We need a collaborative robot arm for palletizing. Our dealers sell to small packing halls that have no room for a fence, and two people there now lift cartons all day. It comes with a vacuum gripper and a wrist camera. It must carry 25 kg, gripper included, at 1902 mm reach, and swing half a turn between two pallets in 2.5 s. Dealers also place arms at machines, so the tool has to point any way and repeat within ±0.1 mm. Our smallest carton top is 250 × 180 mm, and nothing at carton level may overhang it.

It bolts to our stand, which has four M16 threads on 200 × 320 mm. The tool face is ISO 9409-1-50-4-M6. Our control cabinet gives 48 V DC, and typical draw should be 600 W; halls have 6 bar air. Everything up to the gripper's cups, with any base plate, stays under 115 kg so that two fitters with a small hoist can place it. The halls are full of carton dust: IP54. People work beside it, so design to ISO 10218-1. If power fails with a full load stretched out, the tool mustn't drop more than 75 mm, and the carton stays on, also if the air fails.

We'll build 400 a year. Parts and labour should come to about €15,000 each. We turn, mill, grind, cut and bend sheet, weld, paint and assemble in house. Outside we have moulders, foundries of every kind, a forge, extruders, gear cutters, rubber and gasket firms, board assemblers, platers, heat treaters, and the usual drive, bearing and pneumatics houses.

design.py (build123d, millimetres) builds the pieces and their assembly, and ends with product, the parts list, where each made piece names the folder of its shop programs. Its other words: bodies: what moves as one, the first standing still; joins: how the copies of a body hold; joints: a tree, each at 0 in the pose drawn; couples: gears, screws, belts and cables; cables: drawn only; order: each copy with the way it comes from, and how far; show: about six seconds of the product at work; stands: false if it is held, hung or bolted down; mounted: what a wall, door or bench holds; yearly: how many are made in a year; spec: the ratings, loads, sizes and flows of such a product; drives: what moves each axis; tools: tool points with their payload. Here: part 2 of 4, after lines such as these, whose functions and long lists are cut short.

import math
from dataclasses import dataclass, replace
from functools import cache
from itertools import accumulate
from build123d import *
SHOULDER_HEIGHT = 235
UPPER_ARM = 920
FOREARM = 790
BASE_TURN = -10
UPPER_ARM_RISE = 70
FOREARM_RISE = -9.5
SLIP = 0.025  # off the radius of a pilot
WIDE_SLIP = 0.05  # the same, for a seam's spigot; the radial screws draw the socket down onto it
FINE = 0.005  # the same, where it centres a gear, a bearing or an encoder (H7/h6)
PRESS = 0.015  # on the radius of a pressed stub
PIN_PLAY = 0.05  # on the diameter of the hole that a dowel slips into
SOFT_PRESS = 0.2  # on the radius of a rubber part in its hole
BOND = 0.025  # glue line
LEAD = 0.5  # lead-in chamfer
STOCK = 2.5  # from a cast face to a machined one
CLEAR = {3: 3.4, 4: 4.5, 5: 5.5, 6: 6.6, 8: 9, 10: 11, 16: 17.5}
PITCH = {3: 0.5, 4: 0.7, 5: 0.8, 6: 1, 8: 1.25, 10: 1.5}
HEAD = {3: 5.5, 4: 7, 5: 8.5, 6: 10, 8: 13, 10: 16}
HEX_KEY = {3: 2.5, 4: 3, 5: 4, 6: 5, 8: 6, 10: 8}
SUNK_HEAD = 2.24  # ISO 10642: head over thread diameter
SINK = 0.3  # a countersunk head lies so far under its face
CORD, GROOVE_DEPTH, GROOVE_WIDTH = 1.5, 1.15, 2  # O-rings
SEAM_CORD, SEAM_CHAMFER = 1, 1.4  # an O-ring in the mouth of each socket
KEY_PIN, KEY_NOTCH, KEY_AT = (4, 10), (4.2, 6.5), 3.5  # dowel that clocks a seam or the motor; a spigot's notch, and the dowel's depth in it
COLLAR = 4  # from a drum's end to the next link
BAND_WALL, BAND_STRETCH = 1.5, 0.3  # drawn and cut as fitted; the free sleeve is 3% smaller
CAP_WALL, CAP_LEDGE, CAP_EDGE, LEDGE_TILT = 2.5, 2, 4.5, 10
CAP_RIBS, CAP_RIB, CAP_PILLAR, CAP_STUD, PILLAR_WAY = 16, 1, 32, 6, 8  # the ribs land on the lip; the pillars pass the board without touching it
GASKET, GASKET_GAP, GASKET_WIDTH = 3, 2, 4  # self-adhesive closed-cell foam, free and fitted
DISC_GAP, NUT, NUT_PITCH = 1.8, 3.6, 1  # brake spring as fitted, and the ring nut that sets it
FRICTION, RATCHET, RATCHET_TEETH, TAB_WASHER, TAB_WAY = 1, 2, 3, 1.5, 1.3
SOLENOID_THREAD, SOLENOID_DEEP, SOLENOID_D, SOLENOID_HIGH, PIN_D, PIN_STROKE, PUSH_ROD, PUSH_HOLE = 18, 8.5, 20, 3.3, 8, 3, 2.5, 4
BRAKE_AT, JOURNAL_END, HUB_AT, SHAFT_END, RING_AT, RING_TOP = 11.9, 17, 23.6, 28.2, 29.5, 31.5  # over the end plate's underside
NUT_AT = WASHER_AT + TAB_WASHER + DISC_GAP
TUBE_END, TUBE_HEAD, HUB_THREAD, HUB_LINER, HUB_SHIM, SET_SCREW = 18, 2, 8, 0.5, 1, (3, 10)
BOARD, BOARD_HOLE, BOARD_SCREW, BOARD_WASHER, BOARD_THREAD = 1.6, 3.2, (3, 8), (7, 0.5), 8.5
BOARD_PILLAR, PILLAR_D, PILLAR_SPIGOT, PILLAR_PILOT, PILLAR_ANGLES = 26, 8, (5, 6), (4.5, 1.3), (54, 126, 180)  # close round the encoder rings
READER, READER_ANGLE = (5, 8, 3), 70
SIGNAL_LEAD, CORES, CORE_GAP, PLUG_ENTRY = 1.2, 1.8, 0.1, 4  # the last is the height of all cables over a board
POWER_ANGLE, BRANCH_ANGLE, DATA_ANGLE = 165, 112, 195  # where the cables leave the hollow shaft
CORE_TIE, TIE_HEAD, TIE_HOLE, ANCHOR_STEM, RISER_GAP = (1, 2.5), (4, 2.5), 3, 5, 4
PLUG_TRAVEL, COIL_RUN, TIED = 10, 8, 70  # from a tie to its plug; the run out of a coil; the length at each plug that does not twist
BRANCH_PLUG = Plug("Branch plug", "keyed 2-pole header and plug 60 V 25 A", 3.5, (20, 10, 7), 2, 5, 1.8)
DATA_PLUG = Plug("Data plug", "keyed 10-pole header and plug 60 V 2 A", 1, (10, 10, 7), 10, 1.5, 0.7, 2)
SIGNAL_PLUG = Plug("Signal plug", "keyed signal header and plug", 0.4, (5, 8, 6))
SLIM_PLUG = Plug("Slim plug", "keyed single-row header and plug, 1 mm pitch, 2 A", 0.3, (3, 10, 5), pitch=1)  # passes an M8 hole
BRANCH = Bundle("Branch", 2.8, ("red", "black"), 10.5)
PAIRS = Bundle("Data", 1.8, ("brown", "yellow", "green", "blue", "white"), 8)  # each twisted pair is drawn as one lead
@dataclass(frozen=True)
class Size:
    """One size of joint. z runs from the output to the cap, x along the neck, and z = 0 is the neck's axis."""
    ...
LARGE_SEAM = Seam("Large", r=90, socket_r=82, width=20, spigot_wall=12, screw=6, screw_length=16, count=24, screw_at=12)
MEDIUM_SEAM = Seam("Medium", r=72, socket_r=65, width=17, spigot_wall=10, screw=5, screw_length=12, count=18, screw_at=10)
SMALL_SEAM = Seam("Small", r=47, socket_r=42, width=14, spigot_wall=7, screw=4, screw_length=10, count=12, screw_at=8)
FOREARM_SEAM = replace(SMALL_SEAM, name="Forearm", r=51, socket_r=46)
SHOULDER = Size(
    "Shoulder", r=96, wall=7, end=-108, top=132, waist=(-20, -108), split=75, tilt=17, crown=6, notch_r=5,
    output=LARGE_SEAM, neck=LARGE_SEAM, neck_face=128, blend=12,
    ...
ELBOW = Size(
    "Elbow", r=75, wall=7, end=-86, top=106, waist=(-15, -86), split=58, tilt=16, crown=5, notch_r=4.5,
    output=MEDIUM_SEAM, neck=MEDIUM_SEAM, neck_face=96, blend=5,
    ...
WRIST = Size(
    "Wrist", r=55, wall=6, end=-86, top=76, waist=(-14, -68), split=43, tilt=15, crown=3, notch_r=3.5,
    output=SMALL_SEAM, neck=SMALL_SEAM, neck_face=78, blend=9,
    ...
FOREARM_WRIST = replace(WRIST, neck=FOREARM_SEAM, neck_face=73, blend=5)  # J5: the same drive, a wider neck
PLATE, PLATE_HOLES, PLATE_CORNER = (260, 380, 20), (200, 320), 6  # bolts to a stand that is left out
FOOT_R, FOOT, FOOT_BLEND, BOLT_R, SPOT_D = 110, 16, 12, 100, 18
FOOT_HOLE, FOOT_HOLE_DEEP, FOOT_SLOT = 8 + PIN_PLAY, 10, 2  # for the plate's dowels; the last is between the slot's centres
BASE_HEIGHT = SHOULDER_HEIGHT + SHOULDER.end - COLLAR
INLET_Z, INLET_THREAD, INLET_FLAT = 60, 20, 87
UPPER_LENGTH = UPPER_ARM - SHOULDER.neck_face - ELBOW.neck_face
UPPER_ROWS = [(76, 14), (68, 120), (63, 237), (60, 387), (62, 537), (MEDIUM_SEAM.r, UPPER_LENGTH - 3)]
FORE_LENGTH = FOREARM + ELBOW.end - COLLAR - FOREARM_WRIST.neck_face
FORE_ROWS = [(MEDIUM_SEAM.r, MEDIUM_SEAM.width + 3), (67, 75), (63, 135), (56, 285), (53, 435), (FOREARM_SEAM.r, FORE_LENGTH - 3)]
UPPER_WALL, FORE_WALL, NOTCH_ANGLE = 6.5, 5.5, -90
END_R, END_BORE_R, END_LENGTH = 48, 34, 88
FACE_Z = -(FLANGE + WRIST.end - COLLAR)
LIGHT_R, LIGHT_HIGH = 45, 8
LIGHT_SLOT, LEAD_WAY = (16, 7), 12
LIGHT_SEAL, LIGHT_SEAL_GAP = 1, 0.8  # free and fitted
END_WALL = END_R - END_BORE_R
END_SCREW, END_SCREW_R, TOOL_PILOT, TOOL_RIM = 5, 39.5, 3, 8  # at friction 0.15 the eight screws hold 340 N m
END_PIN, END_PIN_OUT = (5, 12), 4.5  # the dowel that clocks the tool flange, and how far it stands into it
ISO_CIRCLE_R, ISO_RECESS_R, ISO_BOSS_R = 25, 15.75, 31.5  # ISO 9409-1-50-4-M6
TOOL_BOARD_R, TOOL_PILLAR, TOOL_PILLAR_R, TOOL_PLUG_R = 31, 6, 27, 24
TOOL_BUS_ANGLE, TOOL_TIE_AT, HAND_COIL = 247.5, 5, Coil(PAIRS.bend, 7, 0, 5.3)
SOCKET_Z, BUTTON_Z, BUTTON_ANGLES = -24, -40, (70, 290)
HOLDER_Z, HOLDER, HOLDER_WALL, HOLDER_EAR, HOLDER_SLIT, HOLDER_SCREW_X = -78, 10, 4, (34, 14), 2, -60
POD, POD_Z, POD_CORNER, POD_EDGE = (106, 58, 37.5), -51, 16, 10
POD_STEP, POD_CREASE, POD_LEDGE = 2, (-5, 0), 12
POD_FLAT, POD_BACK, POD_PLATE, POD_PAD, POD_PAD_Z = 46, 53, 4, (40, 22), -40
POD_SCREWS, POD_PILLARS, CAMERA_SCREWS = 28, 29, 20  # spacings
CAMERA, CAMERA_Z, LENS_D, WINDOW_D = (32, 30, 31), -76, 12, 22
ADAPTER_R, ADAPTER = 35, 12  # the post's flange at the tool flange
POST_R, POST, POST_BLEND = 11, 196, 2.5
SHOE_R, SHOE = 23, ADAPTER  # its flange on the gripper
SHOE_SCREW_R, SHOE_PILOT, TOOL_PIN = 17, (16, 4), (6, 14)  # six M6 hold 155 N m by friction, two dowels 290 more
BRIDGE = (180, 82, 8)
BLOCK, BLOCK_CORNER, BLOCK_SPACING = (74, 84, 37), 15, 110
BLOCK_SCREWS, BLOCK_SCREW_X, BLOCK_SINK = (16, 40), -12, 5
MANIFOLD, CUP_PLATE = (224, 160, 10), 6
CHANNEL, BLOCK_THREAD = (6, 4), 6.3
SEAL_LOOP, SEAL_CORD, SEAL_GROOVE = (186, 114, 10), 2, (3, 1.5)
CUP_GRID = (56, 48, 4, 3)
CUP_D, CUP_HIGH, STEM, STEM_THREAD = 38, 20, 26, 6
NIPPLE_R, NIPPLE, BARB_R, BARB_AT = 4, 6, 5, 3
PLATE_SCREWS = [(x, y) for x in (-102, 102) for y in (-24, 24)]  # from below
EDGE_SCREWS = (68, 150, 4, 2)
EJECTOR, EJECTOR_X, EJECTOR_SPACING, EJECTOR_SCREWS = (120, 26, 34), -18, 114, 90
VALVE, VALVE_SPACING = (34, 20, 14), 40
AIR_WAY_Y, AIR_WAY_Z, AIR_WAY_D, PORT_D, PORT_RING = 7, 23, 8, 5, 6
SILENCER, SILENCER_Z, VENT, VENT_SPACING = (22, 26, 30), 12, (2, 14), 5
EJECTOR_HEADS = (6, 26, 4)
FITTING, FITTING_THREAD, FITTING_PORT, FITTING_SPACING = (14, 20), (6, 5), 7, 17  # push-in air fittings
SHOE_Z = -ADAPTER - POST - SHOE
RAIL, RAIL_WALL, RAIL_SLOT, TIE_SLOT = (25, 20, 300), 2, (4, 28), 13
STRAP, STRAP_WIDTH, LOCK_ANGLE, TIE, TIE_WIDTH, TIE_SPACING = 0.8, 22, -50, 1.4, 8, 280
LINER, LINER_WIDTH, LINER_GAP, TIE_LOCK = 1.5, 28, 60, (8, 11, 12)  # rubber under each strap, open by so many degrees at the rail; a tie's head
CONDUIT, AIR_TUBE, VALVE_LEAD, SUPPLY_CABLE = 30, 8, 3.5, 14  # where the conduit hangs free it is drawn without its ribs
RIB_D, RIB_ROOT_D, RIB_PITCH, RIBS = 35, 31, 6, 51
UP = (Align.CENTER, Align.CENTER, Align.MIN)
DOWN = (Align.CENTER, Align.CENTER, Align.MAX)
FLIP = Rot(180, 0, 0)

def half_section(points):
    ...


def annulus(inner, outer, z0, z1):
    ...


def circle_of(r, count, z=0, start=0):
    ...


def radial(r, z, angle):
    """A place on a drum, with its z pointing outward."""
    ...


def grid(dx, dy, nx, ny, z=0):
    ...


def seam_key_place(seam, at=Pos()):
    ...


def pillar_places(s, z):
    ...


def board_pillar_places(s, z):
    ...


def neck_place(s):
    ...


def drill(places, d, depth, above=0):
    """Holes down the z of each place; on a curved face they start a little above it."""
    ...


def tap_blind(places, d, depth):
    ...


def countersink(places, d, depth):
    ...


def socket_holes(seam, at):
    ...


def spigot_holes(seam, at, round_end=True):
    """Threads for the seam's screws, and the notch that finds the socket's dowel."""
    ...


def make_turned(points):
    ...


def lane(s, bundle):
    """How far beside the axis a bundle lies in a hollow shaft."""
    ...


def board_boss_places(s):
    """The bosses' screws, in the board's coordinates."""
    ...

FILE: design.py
def make_ratchet(s):
    ring_r, tip_r = s.journal_r + 9, s.pin_r - PUSH_ROD / 2 - 0.5
    with BuildPart() as ratchet:
        with BuildSketch() as wheel:
            Circle(ring_r)
            with PolarLocations(s.pin_r / 2, RATCHET_TEETH):
                Rectangle(s.pin_r, round(0.4 * ring_r))
            Circle(tip_r, mode=Mode.INTERSECT)
            fillet([v for v in wheel.vertices() if Vector(v).length < ring_r + 1], 1.5)
            Circle(s.journal_r + 0.15, mode=Mode.SUBTRACT)
        extrude(amount=RATCHET)
    return ratchet.part


def make_solenoid():
    """Pull solenoid, screwed into the end plate down to its collar; its own spring lifts the pin when the current stops."""
    r, guide_r, room_r, floor = SOLENOID_THREAD / 2, PIN_D / 2 + 0.03, PIN_D / 2 + 1.2, 1 - SOLENOID_DEEP
    stop = floor + 1.5 + PIN_STROKE
    with BuildPart() as solenoid:
        revolve(half_section([(0, -SOLENOID_DEEP), (r, -SOLENOID_DEEP, LEAD), (r, 0), (SOLENOID_D / 2, 0), (SOLENOID_D / 2, SOLENOID_HIGH, LEAD),
                              (guide_r, SOLENOID_HIGH), (guide_r, stop), (room_r, stop), (room_r, floor), (0, floor)]), Axis.Z)
        drill(grid(0, SOLENOID_D - 6, 1, 2, SOLENOID_HIGH), 2.5, 2)  # for a pin driver
    return solenoid.part


def make_brake_pin():
    """Its rod stands up through the board: with the cap off, a finger on it frees the joint."""
    r, foot, top = PIN_D / 2, 1 - SOLENOID_DEEP, BOARD_PILLAR + BOARD + 4
    return make_turned([(0, foot), (r + 1, foot), (r + 1, foot + 1.5), (r, foot + 1.5), (r, SOLENOID_HIGH, 0.3), (PUSH_ROD / 2, SOLENOID_HIGH),
                        (PUSH_ROD / 2, top, 0.4), (0, top)])


def brake_nut_outline(s):
    """The ring nut centres the disc spring and sets the brake's slip torque."""
    z, r, nut_r = s.plate_z + NUT_AT, s.journal_r, s.nut_thread / 2
    return [(nut_r, z), (r + 7.3, z), (r + 7.3, z - 0.8), (r + 11, z - 0.8, 0.3), (r + 11, z + NUT, 0.3), (nut_r, z + NUT)]


def spanner_places(s):
    return [radial(s.journal_r + 11, s.plate_z + NUT_AT + NUT / 2 - 0.4, angle) for angle in (0, 180)]


def make_brake_nut(s):
    with BuildPart() as nut:
        revolve(half_section(brake_nut_outline(s)), Axis.Z)
        drill(spanner_places(s), 2.5, 2.5)
    return nut.part


def encoder_hub_outline(s):
    """Sits against a shoulder of the shaft, clear of the brake's nut."""
    z, r = s.plate_z, s.journal_r
    return [(s.hub_seat_r, z + HUB_AT, 0.2), (r + 11, z + HUB_AT, 0.3), (r + 11, z + RING_AT), (r + 6, z + RING_AT), (r + 6, z + RING_TOP, 0.3),
            (r + 4, z + RING_TOP), (r + 4, z + SHAFT_END), (s.hub_seat_r, z + SHAFT_END)]


def set_screw_place(s, r):
    return radial(r, s.plate_z + (HUB_AT + SHAFT_END) / 2, 270)


def make_encoder_hub(s):
    with BuildPart() as hub:
        revolve(half_section(encoder_hub_outline(s)), Axis.Z)
        drill([set_screw_place(s, s.journal_r + 11)], SET_SCREW[0], s.journal_r + 12 - s.hub_seat_r)
    return hub.part


def make_motor_ring(s):
    return make_turned([(*c, 0.3) for c in annulus(s.journal_r + 6 + BOND, s.journal_r + 11, s.plate_z + RING_AT, s.plate_z + RING_TOP)])


def output_hub_outline(s):
    """Carries the output's encoder ring. It screws into the cable tube through the tube's bearing, which it clamps and runs true in."""
    z, r, (seat_r, _, width) = s.plate_z, s.journal_r, s.tube_ball
    tip, shoulder, under = z + TUBE_END - HUB_THREAD, z + TUBE_END + width + HUB_SHIM, z + SHAFT_END + 0.5
    return [(s.hub_bore_r, tip, 0.3), (seat_r, tip, LEAD), (seat_r, shoulder), (seat_r + 1, shoulder), (seat_r + 1, under), (r + 3, under),
            (r + 3, z + RING_AT), (r - 2, z + RING_AT), (r - 2, z + RING_TOP, 0.3), (s.hub_bore_r, z + RING_TOP, 0.8)]


def hub_driver_places(s):
    return circle_of(s.journal_r - 4, 2, s.plate_z + RING_TOP, 90)


def make_output_hub(s):
    with BuildPart() as hub:
        revolve(half_section(output_hub_outline(s)), Axis.Z)
        drill(hub_driver_places(s), 2, 1.5)
    return hub.part


def make_hub_shim(s):
    """Sets the output heads' air gap to 0.5 within 0.1. It is chosen from 0.3 to 1.7 in steps of 0.1, by a depth gauge from the board pillars to the ring."""
    r, _, width = s.tube_ball
    return make_turned(annulus(r + SLIP, r + 1, width, width + HUB_SHIM))


def make_hub_liner(s):
    """Keeps the twisting cores off both edges of the output hub."""
    r, low, top = s.hub_bore_r + PRESS, s.plate_z + TUBE_END - HUB_THREAD - HUB_LINER, s.plate_z + RING_TOP
    return make_turned([(r - HUB_LINER, low), (r, low, 0.2), (r, top, 0.8), (r + 1.5, top), (r + 1.5, top + HUB_LINER), (r - HUB_LINER, top + HUB_LINER, 1.1)])


def make_output_ring(s):
    return make_turned([(*c, 0.25) for c in annulus(s.journal_r - 2 + BOND, s.journal_r + 3, s.plate_z + RING_AT, s.plate_z + RING_TOP)])


def board_pillar_outline():
    """Pressed into the end plate. Its shoulder sets the read heads' height, and its pilot their place."""
    (spigot_d, spigot), (pilot_d, pilot), r = PILLAR_SPIGOT, PILLAR_PILOT, PILLAR_D / 2
    spigot_r, pilot_r, top = spigot_d / 2 + PRESS, pilot_d / 2 - FINE, BOARD_PILLAR + pilot
    return [(0, -spigot), (spigot_r, -spigot, LEAD), (spigot_r, 0), (r, 0), (r, BOARD_PILLAR), (pilot_r, BOARD_PILLAR), (pilot_r, top, 0.3), (0, top)]


def make_board_pillar():
    with BuildPart() as pillar:
        revolve(half_section(board_pillar_outline()), Axis.Z)
        tap_blind([Pos(0, 0, BOARD_PILLAR + PILLAR_PILOT[1])], BOARD_SCREW[0], BOARD_THREAD)
    return pillar.part


def make_drive_board(s):
    """The first pillar locates it in a close hole, the last clocks it in a slot, and the middle one only carries it."""
    notch_from, notch_to = s.data_y - DATA_PLUG.size[1] / 2, s.power_y + s.power_plug.size[1] / 2
    first, middle, last = board_pillar_places(s, BOARD)
    with BuildPart() as board:
        with BuildSketch():
            Circle(s.pillar_r + 4)
            Circle(s.hub_bore_r + 2.5, mode=Mode.SUBTRACT)
            with Locations((s.neck_plug_x + 1.5, notch_from)):
                RectangleRounded(s.r, notch_to - notch_from, 2, align=Align.MIN, mode=Mode.SUBTRACT)
            with Locations(*pillar_places(s, 0)):
                SlotCenterPoint((PILLAR_WAY, 0), (0, 0), PILLAR_WAY, mode=Mode.SUBTRACT)
            with Locations((last.position.X, last.position.Y)):
                SlotCenterToCenter(1, PILLAR_PILOT[0], rotation=(PILLAR_ANGLES[0] + PILLAR_ANGLES[-1]) / 2 - 90, mode=Mode.SUBTRACT)
        extrude(amount=BOARD)
        drill([first], PILLAR_PILOT[0], BOARD)
        drill([middle], PILLAR_PILOT[0] + 0.3, BOARD)
        drill(board_boss_places(s), BOARD_HOLE, BOARD)
        drill([Pos(0, s.pin_r, BOARD)], PUSH_HOLE, BOARD)
        drill([hole for _, bundle, tie in tube_ways(s).values() for hole in tie_holes(bundle, tie)], TIE_HOLE, BOARD)
        pin_holes(board_plugs(s))
    return board.part


def tube_ways(s):
    """Plug, bundle and tie's place of each way from the hollow shaft onto a drive board. J4's board feeds the wrist by a fused branch."""
    ways = {"tube power": (s.power_plug, s.power, POWER_ANGLE), "tube data": (DATA_PLUG, PAIRS, DATA_ANGLE)}
    if s == ELBOW:
        ways["tube branch"] = (BRANCH_PLUG, BRANCH, BRANCH_ANGLE)
    return {use: (plug, bundle, Pos(0, lane(s, bundle), BOARD) * Rot(0, 0, angle) * Pos(s.tie_at, 0, 0)) for use, (plug, bundle, angle) in ways.items()}


def tie_holes(bundle, tie):
    return [tie * p for p in grid(0, bundle.width + CORE_TIE[0], 1, 2)]


def behind_tie(plug, tie):
    """A header that faces its tie over bare board, on which the plug slides in before the tie is threaded."""
    return plug, tie * Pos(PLUG_TRAVEL + plug.size[0] / 2, 0, 0) * Rot(0, 0, 180)


def board_plugs(s):
    """Each plug of a drive board and its place, in the board's coordinates."""
    neck = {"motor": (s.motor_plug, 0), "neck power": (s.power_plug, s.power_y), "neck data": (DATA_PLUG, s.data_y)}
    return {**{use: (plug, Pos(s.neck_plug_x - plug.size[0] / 2, y, BOARD)) for use, (plug, y) in neck.items()},
            **{use: behind_tie(plug, tie) for use, (plug, _, tie) in tube_ways(s).items()},
            "brake": (SIGNAL_PLUG, Pos(SOLENOID_D / 2 + 4.5, s.pin_r + 4, 0) * FLIP)}


def reader_places(s):
    """The motor's two read heads, then the output's two. Each pair face each other, and their mean cancels the ring's run-out."""
    return [p * FLIP for out in (8.5, 0.5) for p in circle_of(s.journal_r + out, 2, 0, READER_ANGLE)]


def plug_pins(plug):
    """Through pins: one row near the header's back, or two under its middle."""
    back = Pos(3 - plug.size[0] / 2 if plug.rows == 1 else 0, 0, 0)
    return [back * p for p in grid(2, plug.pitch, plug.rows, plug.poles // plug.rows)]


def pin_holes(plugs):
    for plug, place in plugs.values():
        if plug.hole:
            drill([place * pin for pin in plug_pins(plug)], plug.hole, BOARD)


def make_plug(kind):
    """A keyed header with its plug latched in, drawn as one block"""
    with BuildPart() as plug:
        Box(*kind.size, align=UP)
        chamfer(plug.edges().filter_by(Axis.X).group_by(Axis.Z)[-1].sort_by(Axis.Y)[-1], 1.5)
    return plug.part


def bundle_section(bundle, wall):
    with BuildSketch() as section:
        RectangleRounded(bundle.width + 2 * wall, bundle.thick + 2 * wall, bundle.thick / 2 + wall - 0.2)
    return section.sketch


def make_board_tie(bundle):
    """A cable tie through two holes of a board, with the sleeve that cushions the cores drawn as part of it"""
    thick, width = CORE_TIE
    with BuildPart() as tie:
        with BuildSketch(Plane.YZ):
            with Locations((0, PLUG_ENTRY)):
                Rectangle(bundle.width + 2 * thick, PLUG_ENTRY + BOARD + thick, align=(Align.CENTER, Align.MAX))
                Rectangle(TIE_HEAD[0], bundle.thick / 2 + thick + TIE_HEAD[1], align=(Align.CENTER, Align.MIN))
                add(bundle_section(bundle, thick))
                add(bundle_section(bundle, 0), mode=Mode.SUBTRACT)
            Rectangle(bundle.width, BOARD, align=(Align.CENTER, Align.MAX), mode=Mode.SUBTRACT)
        extrude(amount=width / 2, both=True)
    return tie.part


def make_anchor(bundle):
    """A cable tie on a fir-tree stem, which keeps the twist off the plugs at a drum's neck; the ribs bend back in their hole."""
    (thick, width), foot = CORE_TIE, RISER_GAP - (bundle.thick + CORE_TIE[0]) / 2
    root_r, rib_r = TIE_HOLE / 2 - 2 * SOFT_PRESS, TIE_HOLE / 2 + SOFT_PRESS
    ribs = [spot for z in range(-ANCHOR_STEM, 0) for spot in ((root_r, z), (rib_r, z + 0.4), (rib_r, z + 0.6), (root_r, z + 0.6))]
    with BuildPart() as anchor:
        revolve(half_section([(0, -ANCHOR_STEM), *ribs, (root_r, 0), (TIE_HOLE, 0), (TIE_HOLE, foot), (0, foot)]), Axis.Z)
        with BuildSketch(Plane.YZ):
            with Locations((0, RISER_GAP)):
                add(bundle_section(bundle, thick))
                add(bundle_section(bundle, 0), mode=Mode.SUBTRACT)
        extrude(amount=width / 2, both=True)
    return anchor.part


def make_read_head():
    with BuildPart() as head:
        Box(*READER, align=UP)
    return head.part


def make_pillar(length, stud):
    with BuildPart() as pillar:
        with BuildSketch():
            RegularPolygon(2.75, 6, major_radius=False)
        extrude(amount=length)
        Cylinder(1.5, stud, align=DOWN)
        drill([Pos(0, 0, length)], 3, min(7, length - 1))
    return pillar.part


# ================================================================ base and arm tubes
def make_mounting_plate():
    with BuildPart() as plate:
        with BuildSketch():
            RectangleRounded(*PLATE[:2], PLATE_CORNER)
        extrude(amount=PLATE[2])
        drill(grid(*PLATE_HOLES, 2, 2, PLATE[2]), CLEAR[16], PLATE[2])
        drill(circle_of(BOLT_R, 4, PLATE[2], 45), 10, PLATE[2])
        drill(circle_of(BOLT_R, 2, PLATE[2]), 8, PLATE[2])  # dowels
    return plate.part


def socket_outline(seam, z, way):
    """From the bore round to the outside, for a socket that opens at z toward way (1 or -1)."""
    deep, seat = z - way * (seam.width + 1), z - way * seam.width
    return [(seam.socket_r - STOCK, deep), (seam.socket_r, deep), (seam.socket_r, z - way * SEAM_CHAMFER), (seam.socket_r + SEAM_CHAMFER, z),
            (seam.r - BAND_WALL, z), (seam.r - BAND_WALL, seat), (seam.r, seat)]


def spigot_outline(seam, z, way):
    """From the bore round to the outside, for a spigot that stands out from z toward way."""
    tip, r = z + way * seam.width, seam.socket_r - WIDE_SLIP
    return [(seam.socket_r - seam.spigot_wall, tip), (r - LEAD, tip), (r, tip - way * LEAD), (r, z), (seam.r, z), (seam.r, z - 3 * way)]


def base_section(underside, top):
    """Half section of the base: its foot, blended into the barrel, between an underside and a top."""
    with BuildSketch(Plane.XZ) as section:
        Polygon(*underside, (FOOT_R, FOOT), (LARGE_SEAM.r, FOOT + 1), *top, align=None)
        fillet(section.vertices().sort_by_distance((LARGE_SEAM.r, FOOT))[0], FOOT_BLEND)
        fillet(section.vertices().sort_by_distance((FOOT_R, FOOT))[0], 3)
    return section.sketch


def foot_slot():
    """One dowel places the base in a round hole; the other only clocks it, in this slot"""
    with BuildSketch() as slot:
        with Locations((-BOLT_R, 0)):
            SlotCenterToCenter(FOOT_SLOT, FOOT_HOLE)
    return slot.sketch


def make_base():
    r, bore_r = LARGE_SEAM.r, LARGE_SEAM.socket_r - STOCK
    with BuildPart() as base:
        revolve(base_section([(bore_r, 0), (FOOT_R, 0)], socket_outline(LARGE_SEAM, BASE_HEIGHT, 1)[::-1]), Axis.Z)
        drill(circle_of(BOLT_R, 4, BASE_HEIGHT, 45), SPOT_D, BASE_HEIGHT - FOOT + 2)
        drill(circle_of(BOLT_R, 4, FOOT, 45), CLEAR[10], FOOT)
        drill([Pos(BOLT_R, 0, 0) * FLIP], FOOT_HOLE, FOOT_HOLE_DEEP)
        extrude(foot_slot(), FOOT_HOLE_DEEP, mode=Mode.SUBTRACT)
        drill([radial(r + 1, INLET_Z, 90)], 32, r + 1 - INLET_FLAT)
        drill([radial(INLET_FLAT, INLET_Z, 90)], INLET_THREAD, 12)
        socket_holes(LARGE_SEAM, Pos(0, 0, BASE_HEIGHT))
    return base.part


def upper_arm_bore():
    """Rows of the cored bore, and its two ends"""
    rows = [(r - UPPER_WALL, z) for r, z in UPPER_ROWS[:-1]] + [(MEDIUM_SEAM.r - UPPER_WALL - 2, UPPER_LENGTH - 36)]
    end_r = MEDIUM_SEAM.socket_r - MEDIUM_SEAM.spigot_wall
    return [(LARGE_SEAM.socket_r - LARGE_SEAM.spigot_wall, 0)], rows, [(end_r, UPPER_LENGTH - 4)]


def forearm_bore():
    rows = [(r - FORE_WALL, z) for r, z in FORE_ROWS[1:-1]] + [(FOREARM_SEAM.r - FORE_WALL, FORE_LENGTH - 28)]
    end_r = FOREARM_SEAM.socket_r - FOREARM_SEAM.spigot_wall
    return [(MEDIUM_SEAM.socket_r - STOCK, MEDIUM_SEAM.width + 5)], rows, [(end_r, FORE_LENGTH - 4)]


def tube_section(start, rows, end, bore):
    """Half section of an arm tube: flowing walls between two ends, each given from the bore outward."""
    bore_start, bore_rows, bore_end = bore
    with BuildSketch(Plane.XZ) as sketch:
        with BuildLine():
            Polyline(*dict.fromkeys([bore_rows[0], *bore_start, *start, rows[0]]))
            Spline(*rows)
            Polyline(*dict.fromkeys([bore_rows[-1], *bore_end, *end, rows[-1]]))
            Spline(*bore_rows)
        make_face()
    return sketch.sketch


UPPER_ENDS = (spigot_outline(LARGE_SEAM, 0, -1) + [(80, 7)], spigot_outline(MEDIUM_SEAM, UPPER_LENGTH, 1))
FORE_ENDS = (socket_outline(MEDIUM_SEAM, 0, -1), spigot_outline(FOREARM_SEAM, FORE_LENGTH, 1))
UPPER_SPIGOTS = [(LARGE_SEAM, Rot(0, 0, NOTCH_ANGLE)), (MEDIUM_SEAM, Pos(0, 0, UPPER_LENGTH) * Rot(0, 0, NOTCH_ANGLE) * FLIP)]
FORE_SPIGOT = (FOREARM_SEAM, Pos(0, 0, FORE_LENGTH) * Rot(0, 0, NOTCH_ANGLE) * FLIP)


def make_upper_arm():
    with BuildPart() as tube:
        revolve(tube_section(UPPER_ENDS[0], UPPER_ROWS, UPPER_ENDS[1], upper_arm_bore()), Axis.Z)
        for spigot in UPPER_SPIGOTS:
            spigot_holes(*spigot)
    return tube.part


def make_forearm():
    with BuildPart() as tube:
        revolve(tube_section(FORE_ENDS[0], FORE_ROWS, FORE_ENDS[1], forearm_bore()), Axis.Z)
        socket_holes(MEDIUM_SEAM, FLIP)
        spigot_holes(*FORE_SPIGOT)
    return tube.part


def make_base_connector():
    with BuildPart() as connector:
        revolve(half_section([(0, -12), (INLET_THREAD / 2, -12, 1), (INLET_THREAD / 2, 0), (13, 0), (13, 12), (15, 12, 1), (15, 30, 1),
                              (13, 30), (13, 50), (9, 62), (0, 62)]), Axis.Z)
        with BuildSketch():
            RegularPolygon(13.5, 6, major_radius=False)
        extrude(amount=6)
    return connector.part


# ================================================================ end module and camera
POD_PLACE = radial(POD_BACK + POD_PLATE, POD_Z, 0)  # its x points down the flange's axis, its z outward
PAD_X, CAMERA_X = POD_Z - POD_PAD_Z, POD_Z - CAMERA_Z
POD_SCREW_PLACES = [Pos(PAD_X, 0, 0) * p for p in grid(POD_SCREWS, 0, 2, 1)]
POD_PILLAR_PLACES = [Pos(PAD_X, 0, 0) * p for p in grid(0, POD_PILLARS, 1, 2)]
CAMERA_SCREW_PLACES = [Pos(CAMERA_X, 0, -POD_PLATE) * p * FLIP for p in grid(CAMERA_SCREWS, 0, 2, 1)]
WINDOW_PLACE = radial(POD[0] / 2, CAMERA[2] / 2, 0)
LIGHT_SLOTS = circle_of(END_SCREW_R, 4, -END_LENGTH, 67.5)
END_PIN_PLACE = Rot(0, 0, 22.5) * Pos(END_SCREW_R, 0, -END_LENGTH)
TOOL_TIE = Rot(0, 0, TOOL_BUS_ANGLE) * Pos(TOOL_TIE_AT, 0, BOARD)
HOLDER_SCREW = Pos(HOLDER_SCREW_X, HOLDER_EAR[1] / 2, HOLDER / 2) * Rot(-90, 0, 0)
SOCKET_PLACE = radial(END_R, SOCKET_Z, 180)
BUTTON_PLACES = [radial(END_R, BUTTON_Z, angle) for angle in BUTTON_ANGLES]

def end_housing_outline():
    seam, light_z = SMALL_SEAM, LIGHT_HIGH - END_LENGTH
    return [(END_BORE_R, -END_LENGTH, LEAD), (LIGHT_R, -END_LENGTH, LEAD), (LIGHT_R, light_z), (END_R, light_z, LEAD), (END_R, -seam.width, 1),
            (seam.r - BAND_WALL, -seam.width), (seam.r - BAND_WALL, 0), (seam.socket_r, 0, SEAM_CHAMFER), (seam.socket_r, -seam.width - 1),
            (END_BORE_R, -seam.width - 1, LEAD)]


def make_end_housing():
    on_flat = [POD_PLACE * p * Pos(0, 0, POD_FLAT - POD_BACK - POD_PLATE) for p in POD_SCREW_PLACES]
    with BuildPart() as housing:
        revolve(half_section(end_housing_outline()), Axis.Z)
        socket_holes(SMALL_SEAM, Pos())
        with Locations(radial(POD_FLAT, POD_PAD_Z, 0)):  # seat of the camera
            Box(POD_PAD[0] + 0.2, END_R, END_R, align=UP, mode=Mode.SUBTRACT)
        drill(on_flat, 4, END_WALL)
        drill([radial(POD_FLAT, POD_PAD_Z, 0)], LEAD_WAY, END_WALL)
        drill([SOCKET_PLACE, *BUTTON_PLACES], 8, END_WALL + 2, 1)
        with Locations(*LIGHT_SLOTS):
            Box(LIGHT_SLOT[0], *LIGHT_SLOT, align=UP, mode=Mode.SUBTRACT)
        tap_blind([p * FLIP for p in circle_of(END_SCREW_R, 8, -END_LENGTH)], END_SCREW, 11)
        drill([END_PIN_PLACE * FLIP], END_PIN[0], END_PIN[1] - END_PIN_OUT + 0.5)
    return housing.part


def light_ring_outline():
    return [(*c, LEAD) for c in annulus(LIGHT_R + 0.05, END_R - 0.5, LIGHT_SEAL_GAP - END_LENGTH, LIGHT_HIGH - LIGHT_SEAL_GAP - END_LENGTH)]


def make_light_seal():
    with BuildPart() as seal:
        with BuildSketch():
            Circle(END_R - 0.5)
            Circle(LIGHT_R + 0.05, mode=Mode.SUBTRACT)
        extrude(amount=LIGHT_SEAL)
    return seal.part


def make_light_ring():
    with BuildPart() as ring:
        revolve(half_section(light_ring_outline()), Axis.Z)
    return ring.part


def tool_flange_outline():
    top, rim, pilot_r = TOOL_PILOT - END_LENGTH, -END_LENGTH - TOOL_RIM, END_BORE_R - SLIP
    return [(0, FACE_Z + 6), (ISO_RECESS_R, FACE_Z + 6), (ISO_RECESS_R, FACE_Z, LEAD), (ISO_BOSS_R, FACE_Z, LEAD), (ISO_BOSS_R, rim),
            (END_R - 1, rim, 1), (END_R - 1, -END_LENGTH), (pilot_r, -END_LENGTH), (pilot_r, top, 0.3), (0, top)]


def make_tool_flange():
    with BuildPart() as flange:
        revolve(half_section(tool_flange_outline()), Axis.Z)
        drill(circle_of(END_SCREW_R, 8, -END_LENGTH), CLEAR[END_SCREW], TOOL_RIM)
        drill([p * FLIP for p in circle_of(END_SCREW_R, 8, -END_LENGTH - TOOL_RIM)], HEAD[END_SCREW] + 1, END_SCREW)
        drill([END_PIN_PLACE], END_PIN[0] + PIN_PLAY, END_PIN_OUT + 0.5)
        tap_blind([p * FLIP for p in circle_of(ISO_CIRCLE_R, 4, FACE_Z, 45)], 6, 10)
        drill([Pos(ISO_CIRCLE_R, 0, FACE_Z) * FLIP], 6, 8)
        tap_blind(circle_of(TOOL_PILLAR_R, 4, TOOL_PILOT - END_LENGTH, 22.5), 3, 7)
    return flange.part


def make_tool_board():
    with BuildPart() as board:
        Cylinder(TOOL_BOARD_R, BOARD, align=UP)
        drill(circle_of(TOOL_PILLAR_R, 4, BOARD, 22.5), BOARD_HOLE, BOARD)
        drill(tie_holes(PAIRS, TOOL_TIE), TIE_HOLE, BOARD)
        pin_holes(tool_plugs())
    return board.part


def tool_plugs():
    rim = {"camera": (SIGNAL_PLUG, 0), "socket": (SLIM_PLUG, 180), "free button": (SLIM_PLUG, 70), "point button": (SLIM_PLUG, 325)}
    return {"data": behind_tie(DATA_PLUG, TOOL_TIE), **{use: (plug, Rot(0, 0, angle) * Pos(TOOL_PLUG_R, 0, BOARD)) for use, (plug, angle) in rim.items()}}


def holder_outline():
    with BuildSketch() as outline:
        Circle(END_R + HOLDER_WALL)
        Rectangle(END_R + HOLDER_EAR[0], HOLDER_EAR[1], align=(Align.MAX, Align.CENTER))
        fillet(outline.vertices().filter_by_position(Axis.X, -2 * END_R, 0), 4)
    return outline.sketch


def make_cable_holder():
    """A slit collar with two ears, to which a tool's hoses can be tied."""
    with BuildPart() as holder:
        with BuildSketch():
            add(holder_outline())
            Circle(END_R, mode=Mode.SUBTRACT)
            Rectangle(2 * END_R, HOLDER_SLIT, align=(Align.MAX, Align.CENTER), mode=Mode.SUBTRACT)
        extrude(amount=HOLDER)
        drill([HOLDER_SCREW], CLEAR[4], HOLDER_EAR[1])
    return holder.part


def make_camera_plate():
    pad = POD_BACK + POD_PLATE - POD_FLAT
    with BuildPart() as plate:
        with BuildSketch():
            RectangleRounded(*POD[:2], POD_CORNER)
        extrude(amount=-POD_PLATE)
        with BuildSketch():
            with Locations((PAD_X, 0)):
                RectangleRounded(*POD_PAD, 3)
        extrude(amount=-pad)
        drill(POD_SCREW_PLACES, CLEAR[4], pad)
        drill([Pos(PAD_X, 0, 0)], LEAD_WAY, pad)
        drill(POD_PILLAR_PLACES, 3, pad)
        countersink(CAMERA_SCREW_PLACES, 3, POD_PLATE)
    return plate.part


def pod_block(wall, step):
    with BuildPart() as block:
        with BuildSketch():
            RectangleRounded(POD[0] - 2 * wall, POD[1] - 2 * (wall + step), POD_CORNER - wall)
        extrude(amount=POD[2] - wall - step, taper=2)
        fillet(block.edges().group_by(Axis.Z)[-1], POD_EDGE - wall)
    return block.part


@cache
def pod_body(wall):
    """Toward the lens the face and both sides step in, which leaves a crease round the pod and a ledge along each side."""
    (start, end), ledge = (x - wall for x in POD_CREASE), POD_LEDGE - wall
    with BuildPart() as body:
        add(pod_block(wall, 0))
        with BuildSketch(Plane.XZ):
            Polygon((start, POD[2]), (end, ledge), (POD[0], ledge), (POD[0], POD[2]), align=None)
        extrude(amount=POD[1], both=True, mode=Mode.SUBTRACT)
        add(pod_block(wall, POD_STEP))
    return body.part


def make_camera_cover():
    with BuildPart() as cover:
        add(pod_body(0))
        add(pod_body(CAP_WALL), mode=Mode.SUBTRACT)
        split(bisect_by=Plane.XY.offset(GASKET_GAP), keep=Keep.TOP)
        drill([Pos(0, 0, POD[2]) * p for p in POD_PILLAR_PLACES], CLEAR[3], CAP_WALL)
        drill([WINDOW_PLACE], WINDOW_D, 5)
    return cover.part


def make_camera():
    with BuildPart() as camera:
        with Locations((CAMERA_X, 0, 0)):
            Box(*CAMERA, align=UP)
        chamfer(camera.edges().filter_by(Axis.X), 2)
        with Locations(radial(CAMERA_X + CAMERA[0] / 2, CAMERA[2] / 2, 0)):
            Cylinder(LENS_D / 2 + 4, 3, align=UP)  # ring lamp
            Cylinder(LENS_D / 2, 7.5, align=UP)
        drill([p * Pos(0, 0, -POD_PLATE) for p in CAMERA_SCREW_PLACES], 3, 6)
    return camera.part


def make_camera_gasket():
    with BuildPart() as gasket:
        with BuildSketch():
            for inset, mode in ((0.3, Mode.ADD), (0.3 + GASKET_WIDTH, Mode.SUBTRACT)):
                RectangleRounded(POD[0] - 2 * inset, POD[1] - 2 * inset, POD_CORNER - inset, mode=mode)
        extrude(amount=GASKET)
    return gasket.part


def make_window():
    return make_turned(annulus(0, WINDOW_D / 2 - 0.05, -2.8, -0.8))


def make_tool_socket():
    return make_turned([(0, -13), (4, -13, LEAD), (4, 0), (5.5, 0), (5.5, 10, LEAD), (4.5, 10), (4, 26), (0, 26)])


def make_button():
    return make_turned([(0, -13), (4, -13, LEAD), (4, 0), (6, 0), (6, 1.5, 0.8), (0, 1.5)])


# ================================================================ gripper
SHOE_PINS = circle_of(SHOE_SCREW_R, 2)
SHOE_PLACES = [p for start in (45, 90, 135) for p in circle_of(SHOE_SCREW_R, 2, 0, start)]
BLOCK_PLACES = circle_of(BLOCK_SPACING / 2, 2)
BLOCK_HOLES = [Pos(BLOCK_SCREW_X, 0, 0) * p for p in grid(*BLOCK_SCREWS, 2, 2)]
BLOCK_SCREW_PLACES = [b * p for b in BLOCK_PLACES for p in BLOCK_HOLES]
EJECTORS = {"Rear": 1, "Front": -1}  # a handed pair: ports inward, screws outward
VACUUM_PORTS = [(0, side * (EJECTOR_SPACING / 2 - AIR_WAY_Y)) for side in EJECTORS.values()]
EJECTOR_SCREW_PLACES = [Pos(EJECTOR_X, 0, 0) * p for p in grid(EJECTOR_SCREWS, EJECTOR_SPACING + 2 * AIR_WAY_Y, 2, 2)]


def exhaust_place(side):
    return Pos(0, -side * AIR_WAY_Y, 0) * radial(EJECTOR[0] / 2, AIR_WAY_Z, 180)


def fitting_places(side):
    """On an ejector's suction valve: the link between the two ejectors and, on the rear one, the supply."""
    return [Pos((k * FITTING_SPACING - VALVE_SPACING) / 2, 0, EJECTOR[2] + VALVE[2]) for k in ((1, -1) if side > 0 else (1,))]


def at_height(places, z):
    return [Pos(0, 0, z) * (p if isinstance(p, Location) else Pos(*p)) for p in places]


def post_outline(waist_r):
    top_r, low_r, tip = ISO_RECESS_R - SLIP, SHOE_PILOT[0] / 2 - SLIP, SHOE_Z - SHOE_PILOT[1]
    waist = [(SHOE_R, SHOE_Z + SHOE), (waist_r, SHOE_Z + SHOE)] if waist_r < SHOE_R else []
    return [(0, tip), (low_r, tip, LEAD), (low_r, SHOE_Z), (SHOE_R, SHOE_Z, LEAD), *waist, (waist_r, -ADAPTER), (ADAPTER_R, -ADAPTER, 1),
            (ADAPTER_R, 0, LEAD), (top_r, 0), (top_r, 5, 0.3), (0, 5)]


def make_post():
    """One piece with both its flanges: J6's peak torque asks 96 MPa of the waist."""
    with BuildPart() as post:
        revolve(half_section(post_outline(POST_R)), Axis.Z)
        fillet([e for e in post.edges().filter_by(GeomType.CIRCLE) if math.isclose(e.radius, POST_R)], POST_BLEND)
        drill(circle_of(ISO_CIRCLE_R, 4, 0, 45), CLEAR[6], ADAPTER)  # ISO 9409-1-50-4-M6
        drill([Pos(0, -ISO_CIRCLE_R, 0)], TOOL_PIN[0] + PIN_PLAY, ADAPTER)
        drill(at_height(SHOE_PLACES, SHOE_Z + SHOE), 6, SHOE)
        drill(at_height(SHOE_PINS, SHOE_Z + SHOE), TOOL_PIN[0], SHOE)
    return post.part


def make_bridge():
    with BuildPart() as bridge:
        with BuildSketch():
            RectangleRounded(*BRIDGE[:2], 4)
        extrude(amount=BRIDGE[2])
        drill(at_height(SHOE_PLACES, BRIDGE[2]), CLEAR[6], BRIDGE[2])
        drill(at_height(SHOE_PINS, BRIDGE[2]), TOOL_PIN[0] + PIN_PLAY, BRIDGE[2])
        drill(at_height(BLOCK_SCREW_PLACES, BRIDGE[2]), CLEAR[5], BRIDGE[2])
        drill(at_height(BLOCK_SCREW_PLACES, BRIDGE[2]), HEAD[5] + 1, BLOCK_SINK)
        drill([Pos(0, 0, BRIDGE[2])], SHOE_PILOT[0], BRIDGE[2])
    return bridge.part


def make_block():
    with BuildPart() as block:
        with BuildSketch():
            RectangleRounded(*BLOCK[:2], BLOCK_CORNER)
        extrude(amount=BLOCK[2])
        drill(at_height(BLOCK_HOLES, BLOCK[2]), CLEAR[5], BLOCK[2])
    return block.part


def channels():
    """Centre lines of the vacuum channels under the manifold"""
    dx, dy, nx, _ = CUP_GRID
    half = dx * (nx - 1) / 2
    return [((-half, y), (half, y)) for y in (-dy, 0, dy)] + [VACUUM_PORTS]


def seal_loop(wider=0):
    length, width, corner = SEAL_LOOP
    with BuildSketch() as loop:
        RectangleRounded(length + 2 * wider, width + 2 * wider, corner + wider)
    return loop.sketch


def make_manifold():
    thick = MANIFOLD[2]
    with BuildPart() as manifold:
        with BuildSketch():
            RectangleRounded(*MANIFOLD[:2], 4)
        extrude(amount=thick)
        with BuildSketch():
            for a, b in channels():
                SlotCenterPoint((Vector(a) + Vector(b)) / 2, b, CHANNEL[0])
        extrude(amount=CHANNEL[1], mode=Mode.SUBTRACT)
        drill(at_height(VACUUM_PORTS, thick), PORT_D, thick)
        with BuildSketch():
            add(seal_loop(SEAL_GROOVE[0] / 2))
            add(seal_loop(-SEAL_GROOVE[0] / 2), mode=Mode.SUBTRACT)
        extrude(amount=SEAL_GROOVE[1], mode=Mode.SUBTRACT)
        tap_blind(at_height(BLOCK_SCREW_PLACES, thick), 5, BLOCK_THREAD)  # blind, as they lie inside the seal
        drill(at_height(PLATE_SCREWS + EJECTOR_SCREW_PLACES, thick), 4, thick)
        drill(grid(*EDGE_SCREWS, thick), CLEAR[4], thick)
    return manifold.part


def make_cup_plate():
    with BuildPart() as plate:
        with BuildSketch():
            RectangleRounded(*MANIFOLD[:2], 4)
        extrude(amount=CUP_PLATE)
        drill(grid(*CUP_GRID, CUP_PLATE), STEM_THREAD, CUP_PLATE)
        drill(at_height(PLATE_SCREWS, CUP_PLATE), CLEAR[4], CUP_PLATE)
        drill(grid(*EDGE_SCREWS, CUP_PLATE), 4, CUP_PLATE)
    return plate.part


def make_manifold_ring():
    """An O-ring as it lies in the manifold's groove"""
    path = seal_loop().wire()
    with BuildPart() as ring:
        with BuildSketch(Plane(path @ 0, z_dir=path % 0)):
            Circle(SEAL_CORD / 2)
        sweep(path=path)
    return ring.part


def make_cup_stem():
    with BuildPart() as stem:
        revolve(half_section([(1.5, -STEM - NIPPLE), (NIPPLE_R - LEAD, -STEM - NIPPLE), (BARB_R, -STEM - BARB_AT - 1), (BARB_R, -STEM - BARB_AT),
                              (NIPPLE_R, -STEM - BARB_AT), (NIPPLE_R, -STEM), (5, -STEM), (5, 0),
                              (STEM_THREAD / 2, 0), (STEM_THREAD / 2, CUP_PLATE, LEAD), (1.5, CUP_PLATE)]), Axis.Z)
        with BuildSketch():
            RegularPolygon(6.5, 6, major_radius=False)
            Circle(4, mode=Mode.SUBTRACT)
        extrude(amount=-5)
    return stem.part


def make_suction_cup():
    """Its neck closes behind the stem's barb."""
    r, h, neck_r = CUP_D / 2, CUP_HIGH, NIPPLE_R - 0.15
    return make_turned([(neck_r, 0), (neck_r, -BARB_AT), (BARB_R, -BARB_AT), (BARB_R, -7), (8, -8), (r - 5, -10.5), (8, -14), (r - 1.5, -h), (r, -h),
                        (r, 1 - h), (11, -14), (r - 2, -11.5), (r - 2, -9.5), (9, -5.5), (9, 0, 1)])


def make_ejector(side):
    with BuildPart() as ejector:
        Box(*EJECTOR, align=UP)
        chamfer(ejector.edges().group_by(Axis.Z)[-1], 1.5)
        with Locations(*grid(VALVE_SPACING, 0, 2, 1, EJECTOR[2])):  # suction and blow-off valves
            Box(*VALVE, align=UP)
        with BuildSketch(Plane.XZ.offset(-side * EJECTOR[1] / 2)):  # heads of the screws that hold its modules together
            with Locations((0, EJECTOR[2] / 2)), GridLocations(EJECTOR_HEADS[1], 0, EJECTOR_HEADS[2], 1):
                Circle(EJECTOR_HEADS[0] / 2)
                RegularPolygon(1.25, 6, major_radius=False, mode=Mode.SUBTRACT)
        extrude(amount=-side * 0.8)
        drill([Pos(0, side * AIR_WAY_Y, 0) * p for p in grid(EJECTOR_SCREWS, 0, 2, 1, EJECTOR[2])], CLEAR[4], EJECTOR[2])
        port = Pos(-EJECTOR_X, -side * AIR_WAY_Y, 0) * FLIP
        drill([port], PORT_D, AIR_WAY_Z + 1)
        drill([port], PORT_RING + 2 * CORD, GROOVE_DEPTH)
        drill(fitting_places(side), FITTING_THREAD[0], FITTING_PORT)
        drill([exhaust_place(side)], AIR_WAY_D, EJECTOR[0] / 2 - EJECTOR_X + PORT_D)
    return ejector.part


def make_air_fitting():
    (d, high), (thread, stud) = FITTING, FITTING_THREAD
    return make_turned([(2, -stud), (thread / 2, -stud, LEAD), (thread / 2, 0), (d / 2, 0, 1), (d / 2, high - 4, 1), (d / 2 - 2, high - 4), (d / 2 - 2, high - 2),
                        (d / 2, high - 2), (d / 2, high, LEAD), (AIR_TUBE / 2, high), (AIR_TUBE / 2, 4), (2, 4)])


def make_silencer(side):
    x = -(EJECTOR[0] + SILENCER[0]) / 2
    with BuildPart() as silencer:
        with Locations((x, 0, SILENCER_Z)):
            Box(*SILENCER, align=UP)
        fillet(silencer.edges().filter_by(Axis.X), 3)
        with BuildSketch(Plane.XZ.offset(-side * SILENCER[1] / 2)):
            with Locations((x, SILENCER_Z + SILENCER[2] / 2)), GridLocations(VENT_SPACING, 0, 3, 1):
                SlotOverall(VENT[1], VENT[0], rotation=90)
        extrude(amount=side * 2, mode=Mode.SUBTRACT)
        with Locations(exhaust_place(side)):
            Cylinder(AIR_WAY_D / 2 + PRESS, 10, align=DOWN)
    return silencer.part


# ================================================================ hose pack
def make_hose_rail():
    with BuildPart() as rail:
        with BuildSketch():
            with Locations((RAIL[0] / 2, 0)):
                Rectangle(*RAIL[:2])
                Rectangle(RAIL[0] - 2 * RAIL_WALL, RAIL[1] - 2 * RAIL_WALL, mode=Mode.SUBTRACT)
        extrude(amount=RAIL[2] / 2, both=True)
        with BuildSketch(Plane.XZ):  # slots of the two ties and of the strap
            with Locations(*[(RAIL[0] - RAIL_WALL - RAIL_SLOT[0] / 2, side * TIE_SPACING / 2) for side in (-1, 1)]):
                SlotOverall(TIE_SLOT, RAIL_SLOT[0], rotation=90)
            with Locations((RAIL_WALL + RAIL_SLOT[0] / 2, 0)):
                SlotOverall(RAIL_SLOT[1], RAIL_SLOT[0], rotation=90)
        extrude(amount=RAIL[1], both=True, mode=Mode.SUBTRACT)
    return rail.part


def rail_slope(rows):
    """The rail bridges the tube's waist, from the third row to the fifth."""
    (r0, z0), (r1, z1) = rows[2], rows[4]
    return (r1 - r0) / (z1 - z0)


def rail_place(rows):
    return Pos((rows[2][0] + rows[4][0]) / 2, 0, rows[3][1]) * Rot(0, math.degrees(math.atan(rail_slope(rows))), 0)


def loop_sketch(r, centre, x):
    """The room in a band that is drawn tight round a circle at (centre, 0) and over the rail's width at x."""
    half = RAIL[1] / 2
    angle = math.atan2(half, x - centre) + math.copysign(math.acos(r / math.hypot(x - centre, half)), x - centre)
    touch_x, touch_y = centre + r * math.cos(angle), r * math.sin(angle)
    with BuildSketch() as inside:
        with BuildLine():
            Polyline((touch_x, -touch_y), (x, -half), (x, half), (touch_x, touch_y))
            ThreePointArc((touch_x, touch_y), (centre - math.copysign(r, x - centre), 0), (touch_x, -touch_y))
        make_face()
    return inside.sketch


def make_strap(rows):
    """It follows the tube's taper."""
    slope, low = rail_slope(rows), -STRAP_WIDTH / 2
    with BuildPart() as strap:
        for out, mode in ((low * slope + STRAP, Mode.ADD), (low * slope, Mode.SUBTRACT)):
            loop = Pos(0, 0, low) * loop_sketch(rows[3][0] + LINER + out, 0, rail_place(rows).position.X + RAIL_WALL + out)
            extrude(loop, STRAP_WIDTH, taper=-math.degrees(math.atan(slope)), mode=mode)
    return strap.part


def make_strap_liner(rows):
    section = [(r + z * rail_slope(rows), z) for r, z in annulus(rows[3][0], rows[3][0] + LINER, -LINER_WIDTH / 2, LINER_WIDTH / 2)]
    with BuildPart() as liner:
        revolve(Rot(0, 0, LINER_GAP / 2) * half_section(section), Axis.Z, 360 - LINER_GAP)
    return liner.part


def strap_lock_place(rows):
    return radial(rows[3][0] + LINER + STRAP, rows[3][1], LOCK_ANGLE) * Rot(0, math.degrees(math.atan(rail_slope(rows))), 0)


def make_strap_lock():
    with BuildPart() as lock:
        Box(STRAP_WIDTH - 4, 22, 9, align=UP)
        fillet(lock.edges().filter_by(Axis.Y).group_by(Axis.Z)[-1], 4)
        with BuildSketch(Plane.XZ.offset(-11)):
            with Locations((0, 5)):
                RegularPolygon(4, 6)
        extrude(amount=-6)
    return lock.part


def make_conduit():
    """The length of corrugated conduit that is tied to a rail."""
    half, rib = RIBS * RIB_PITCH / 2, ((RIB_ROOT_D, 0.8), (RIB_D, 1.5), (RIB_D, RIB_PITCH - 1.5), (RIB_ROOT_D, RIB_PITCH - 0.8))
    ribs = [(d / 2, k * RIB_PITCH + z - half) for k in range(RIBS) for d, z in rib]
    return make_turned([(CONDUIT / 2, -half), (RIB_ROOT_D / 2, -half), *ribs, (RIB_ROOT_D / 2, half), (CONDUIT / 2, half)])


def make_hose_tie():
    loop = loop_sketch(RIB_D / 2, RAIL[0] + RIB_D / 2, RAIL[0] - RAIL_WALL)
    with BuildPart() as tie:
        with BuildSketch():
            offset(loop, TIE)
            add(loop, mode=Mode.SUBTRACT)
        extrude(amount=TIE_WIDTH / 2, both=True)
        with BuildSketch(Plane.YZ.offset(RAIL[0] + RIB_D)):  # its head
            RectangleRounded(*TIE_LOCK[1:], 2)
            RectangleRounded(TIE_LOCK[1] - 2 * TIE, TIE_LOCK[2] - 2 * TIE, 2 - TIE, mode=Mode.SUBTRACT)
        extrude(amount=TIE_LOCK[0])
    return tie.part


# ================================================================ fasteners
def make_screw(d, length, sunk=False):
    head_r = SUNK_HEAD * d / 2 if sunk else HEAD[d] / 2
    head = [(d / 2, d / 2 - head_r), (head_r, 0), (0, 0)] if sunk else [(d / 2, 0), (head_r, 0), (head_r, d, 0.1 * d), (0, d)]
    with BuildPart() as screw:
        revolve(half_section([(0, -length), (d / 2, -length, 0.1 * d), *head]), Axis.Z)
        with BuildSketch(Plane.XY.offset(head[-1][1])):
            RegularPolygon(HEX_KEY[d] * (0.4 if sunk else 0.5), 6, major_radius=False)
        extrude(amount=-0.44 * d if sunk else -0.55 * d, mode=Mode.SUBTRACT)
    return screw.part


def make_board_screw():
    """A socket screw with a captive washer, whose underside is its origin."""
    washer_d, thick = BOARD_WASHER
    with BuildPart() as screw:
        Cylinder(washer_d / 2, thick, align=UP)
        with Locations((0, 0, thick)):
            add(make_screw(*BOARD_SCREW))
    return screw.part


def make_set_screw(d, length):
    with BuildPart() as screw:
        revolve(half_section([(0, -length), (d / 2, -length, LEAD), (d / 2, 0, 0.1 * d), (0, 0)]), Axis.Z)
        with BuildSketch():
            RegularPolygon(d / 4, 6, major_radius=False)
        extrude(amount=-2, mode=Mode.SUBTRACT)
    return screw.part


def make_dowel(d, length):
    return make_turned([(0, 0), (d / 2, 0, 0.1 * d), (d / 2, length, 0.1 * d), (0, length)])


def make_nut():
    with BuildPart() as nut:
        with BuildSketch():
            RegularPolygon(3.5, 6, major_radius=False)
        extrude(amount=3.2)
        revolve(half_section([(0, 3.2), (3.3, 3.2), (2.8, 5), (0, 5)]), Axis.Z)  # the locking ring's collar
        drill([Pos(0, 0, 5)], 4, 5)
    return nut.part


# ================================================================ where each link stands
def heading(rise):
    return Vector(math.cos(math.radians(rise)), 0, math.sin(math.radians(rise)))


def frame(origin, x_dir, z_dir):
    return Plane(origin, x_dir, z_dir).location


def point(place, *xyz):
    return [round(v, 3) for v in (place * Pos(*xyz)).position]


def way(place, *xyz):
    return [round(v, 6) for v in ((place * Pos(*xyz)).position - place.position).normalized()]


def offset_to(s, neck_of):
    """From a drum's middle to the middle of the drum whose neck takes its output."""
    return COLLAR - s.end + neck_of.neck_face


OUTWARD, UPWARD = Vector(0, -1, 0), Vector(0, 0, 1)
ALONG_UPPER, ALONG_FORE = heading(UPPER_ARM_RISE), heading(FOREARM_RISE)
FLOOR = Rot(0, 0, BASE_TURN)
BASE = FLOOR * Pos(0, 0, PLATE[2])
J1 = frame((0, 0, PLATE[2] + SHOULDER_HEIGHT), OUTWARD, UPWARD)
J2 = frame(J1.position + OUTWARD * offset_to(SHOULDER, SHOULDER), ALONG_UPPER, OUTWARD)
J3 = frame(J2.position + ALONG_UPPER * UPPER_ARM, -ALONG_UPPER, OUTWARD)
J4 = frame(J3.position - OUTWARD * offset_to(ELBOW, ELBOW), OUTWARD, -ALONG_FORE)
J5 = frame(J4.position + ALONG_FORE * FOREARM, -ALONG_FORE, OUTWARD)
J6 = frame(J5.position - OUTWARD * offset_to(WRIST, WRIST), OUTWARD, UPWARD)
UPPER = frame(point(J2, SHOULDER.neck_face, 0, 0), heading(UPPER_ARM_RISE + 90), ALONG_UPPER)
FORE = frame(point(J4, 0, 0, ELBOW.end - COLLAR), heading(FOREARM_RISE + 90), ALONG_FORE)
HAND = J6 * Pos(0, 0, WRIST.end - COLLAR)
TOOL = HAND * Pos(0, 0, FACE_Z) * Rot(0, 0, 90)


@dataclass(frozen=True)
class Drive:
    """One axis: its drum's place and link, the socket and link that its output holds, and its ratings."""
    name: str
    size: Size
    place: Location
    drum_link: str
    socket: Location
    output_link: str
    ratio: int
    rated: float
    peak: float
    speed: float
    limit: float
    angle: float
    housing: str
    flange: str

    bundles = property(lambda d: {"J4": (BRANCH, PAIRS), "J6": (PAIRS,)}.get(d.name, (d.size.power, PAIRS)))  # in its hollow shaft; the drive rail ends at J6's board
    coil = property(lambda d: HAND_COIL if d.name == "J6" else d.size.coil)


LINKS = ["base", "shoulder", "upper arm", "elbow", "forearm", "wrist", "hand"]
DRIVES = [
    Drive("J1", SHOULDER, J1, "shoulder", BASE * Pos(0, 0, BASE_HEIGHT), "base", 160, 990, 1530, 100, 360, -BASE_TURN, "Shoulder housing", "Shoulder output flange"),
    Drive("J2", SHOULDER, J2, "upper arm", J1 * neck_place(SHOULDER), "shoulder", 160, 990, 1530, 100, 360, UPPER_ARM_RISE - 90, "Shoulder housing", "Shoulder output flange"),
    Drive("J3", ELBOW, J3, "upper arm", J4 * neck_place(ELBOW), "elbow", 120, 430, 800, 130, 166, FOREARM_RISE - UPPER_ARM_RISE, "Elbow housing", "Elbow output flange"),
    Drive("J4", ELBOW, J4, "elbow", FORE * FLIP, "forearm", 100, 360, 730, 195, 360, 0, "Elbow housing", "Elbow output flange"),
    Drive("J5", FOREARM_WRIST, J5, "forearm", J6 * neck_place(WRIST), "wrist", 100, 124, 200, 210, 360, -90 - FOREARM_RISE, "Forearm wrist housing", "Wrist output flange"),
    Drive("J6", WRIST, J6, "wrist", HAND, "hand", 100, 124, 200, 225, 360, 0, "Wrist housing", "Hand output flange"),
]


# ================================================================ list of pieces, their places and their order
GREY, GREY_ANODISED, LIGHT_GREY, DARK = "#60615e paint", "#60615e anodised aluminium", "#b4b9bb paint", "#333438 plastic"
SHIELDED = "2Z, greased for life"  # the ball bearings run outside the gear's grease, beside the dry brake
# The gear sets are ordered with the cup's boss and the cam's bore made for the hollow shaft.
CATALOGUE = {
    "Shoulder": dict(motor="115 x 50, 48 V 1800 W 7.8 N m", stator=2050, rotor=620, gear=50, ring=1490, cup=750, cam=1000, outer=1970, inner=1920,
                     roller="C 33 kN, C0 51 kN", ball=("61809 45x58x7", 20), tube_ball=("61706 30x37x4", 4)),
    "Elbow": dict(motor="105 x 32, 48 V 1250 W 4.5 N m", stator=900, rotor=790, gear=40, ring=810, cup=420, cam=560, outer=1090, inner=840,
                  roller="C 20 kN, C0 29 kN", ball=("61807 35x47x7", 15), tube_ball=("61704 20x27x4", 3)),
    "Wrist": dict(motor="68 x 26, 48 V 560 W 1.55 N m", stator=370, rotor=145, gear=25, ring=190, cup=130, cam=140, outer=355, inner=240,
                  roller="C 10 kN, C0 14 kN", ball=("61805 25x37x7", 11), tube_ball=("15x20x3.5", 1)),
}
pieces, places, joins, order, joints, couples, cables = {}, {}, [], [], [], [], []
bodies = {link: [] for link in LINKS}
drives = []


def made(name, material, finish, folder=None, **more):
    pieces[name] = {"folder": (folder or name).lower().replace(" ", "_"), "material": material, "finish": finish, **more}
    return name


def bought(name, sold_as, material=None, finish=None, grams=None, **more):
    given = {"material": material, "finish": finish, "grams": grams}
    pieces[name] = {"bought": sold_as, **{k: v for k, v in given.items() if v}, **more}
    return name


def screw(d, length, sunk=False, finish=None):
    size = f"M{d}x{length}"
    return bought(f"Countersunk screw {size}", f"ISO10642 {size}") if sunk else bought(f"Screw {size}", f"ISO4762 {size}", finish=finish)


def dowel(d, length):
    return bought(f"Dowel {d}x{length}", f"ISO2338 {d}x{length}")


def threads(at, d, depth, male=False, pitch=None):
    return [{"male": male, "d": d, "pitch": pitch or PITCH[d], "from": point(p, 0, 0, 0), "to": point(p, 0, 0, -depth)} for p in at]


def pillar(name, length, stud, material="brass C360", finish="brass"):
    return bought(name, f"hexagon spacer M3 x {length:g}, male-female", material, finish, round(0.21 * length, 1),
                  threads=threads([Pos()], 3, stud, male=True) + threads([Pos(0, 0, length)], 3, min(7, length - 1)))


def copies_of(name, body, at):
    """Adds copies of a piece to a body and gives their names."""
    have = places.setdefault(name, [])
    at = [at] if isinstance(at, Location) else at
    names = [f"{name}-{len(have) + k + 1}" for k in range(len(at))]
    have += at
    bodies.setdefault(body, []).extend(names)
    return names


def put(steps, names, side, travel):
    steps.append({"put": list(names), "from": side, "travel": travel} if any("put" in step for step in steps) else {"put": list(names)})


def fit(steps, name, body, at, side, travel, to=None, by=None):
    """One step of assembly: places the copies, and joins them to another piece if one is named."""
    names = copies_of(name, body, at)
    put(steps, names, side, travel)
    joins.extend([copy, to, by] for copy in names if to)
    return names[0]


def fit_group(steps, name, inner, side, travel):
    steps.append({"group": name, "steps": inner})
    put(steps, ["@" + name], side, travel)


def fit_ball_bearing(steps, d, z):
    (size, grams), at, n = CATALOGUE[d.size.name]["ball"], d.place * Pos(0, 0, z), d.size.name
    sold = (f"deep groove ball bearing {size} {SHIELDED}", "bearing steel 100Cr6", "steel", grams)
    inner = copies_of(bought(f"{n} ball bearing inner ring", *sold), f"{d.name} rotor", at)
    put(steps, copies_of(bought(f"{n} ball bearing outer ring", *sold), d.drum_link, at) + inner, way(at, 0, 0, -1), 100)
    return inner[0]


def fit_seam_key(steps, seam, link, at, socket):
    place = seam_key_place(seam, at)
    fit(steps, dowel(*KEY_PIN), link, place * Pos(0, 0, -KEY_PIN[1] - SINK), way(place, 0, 0, 1), 20, socket, "press")
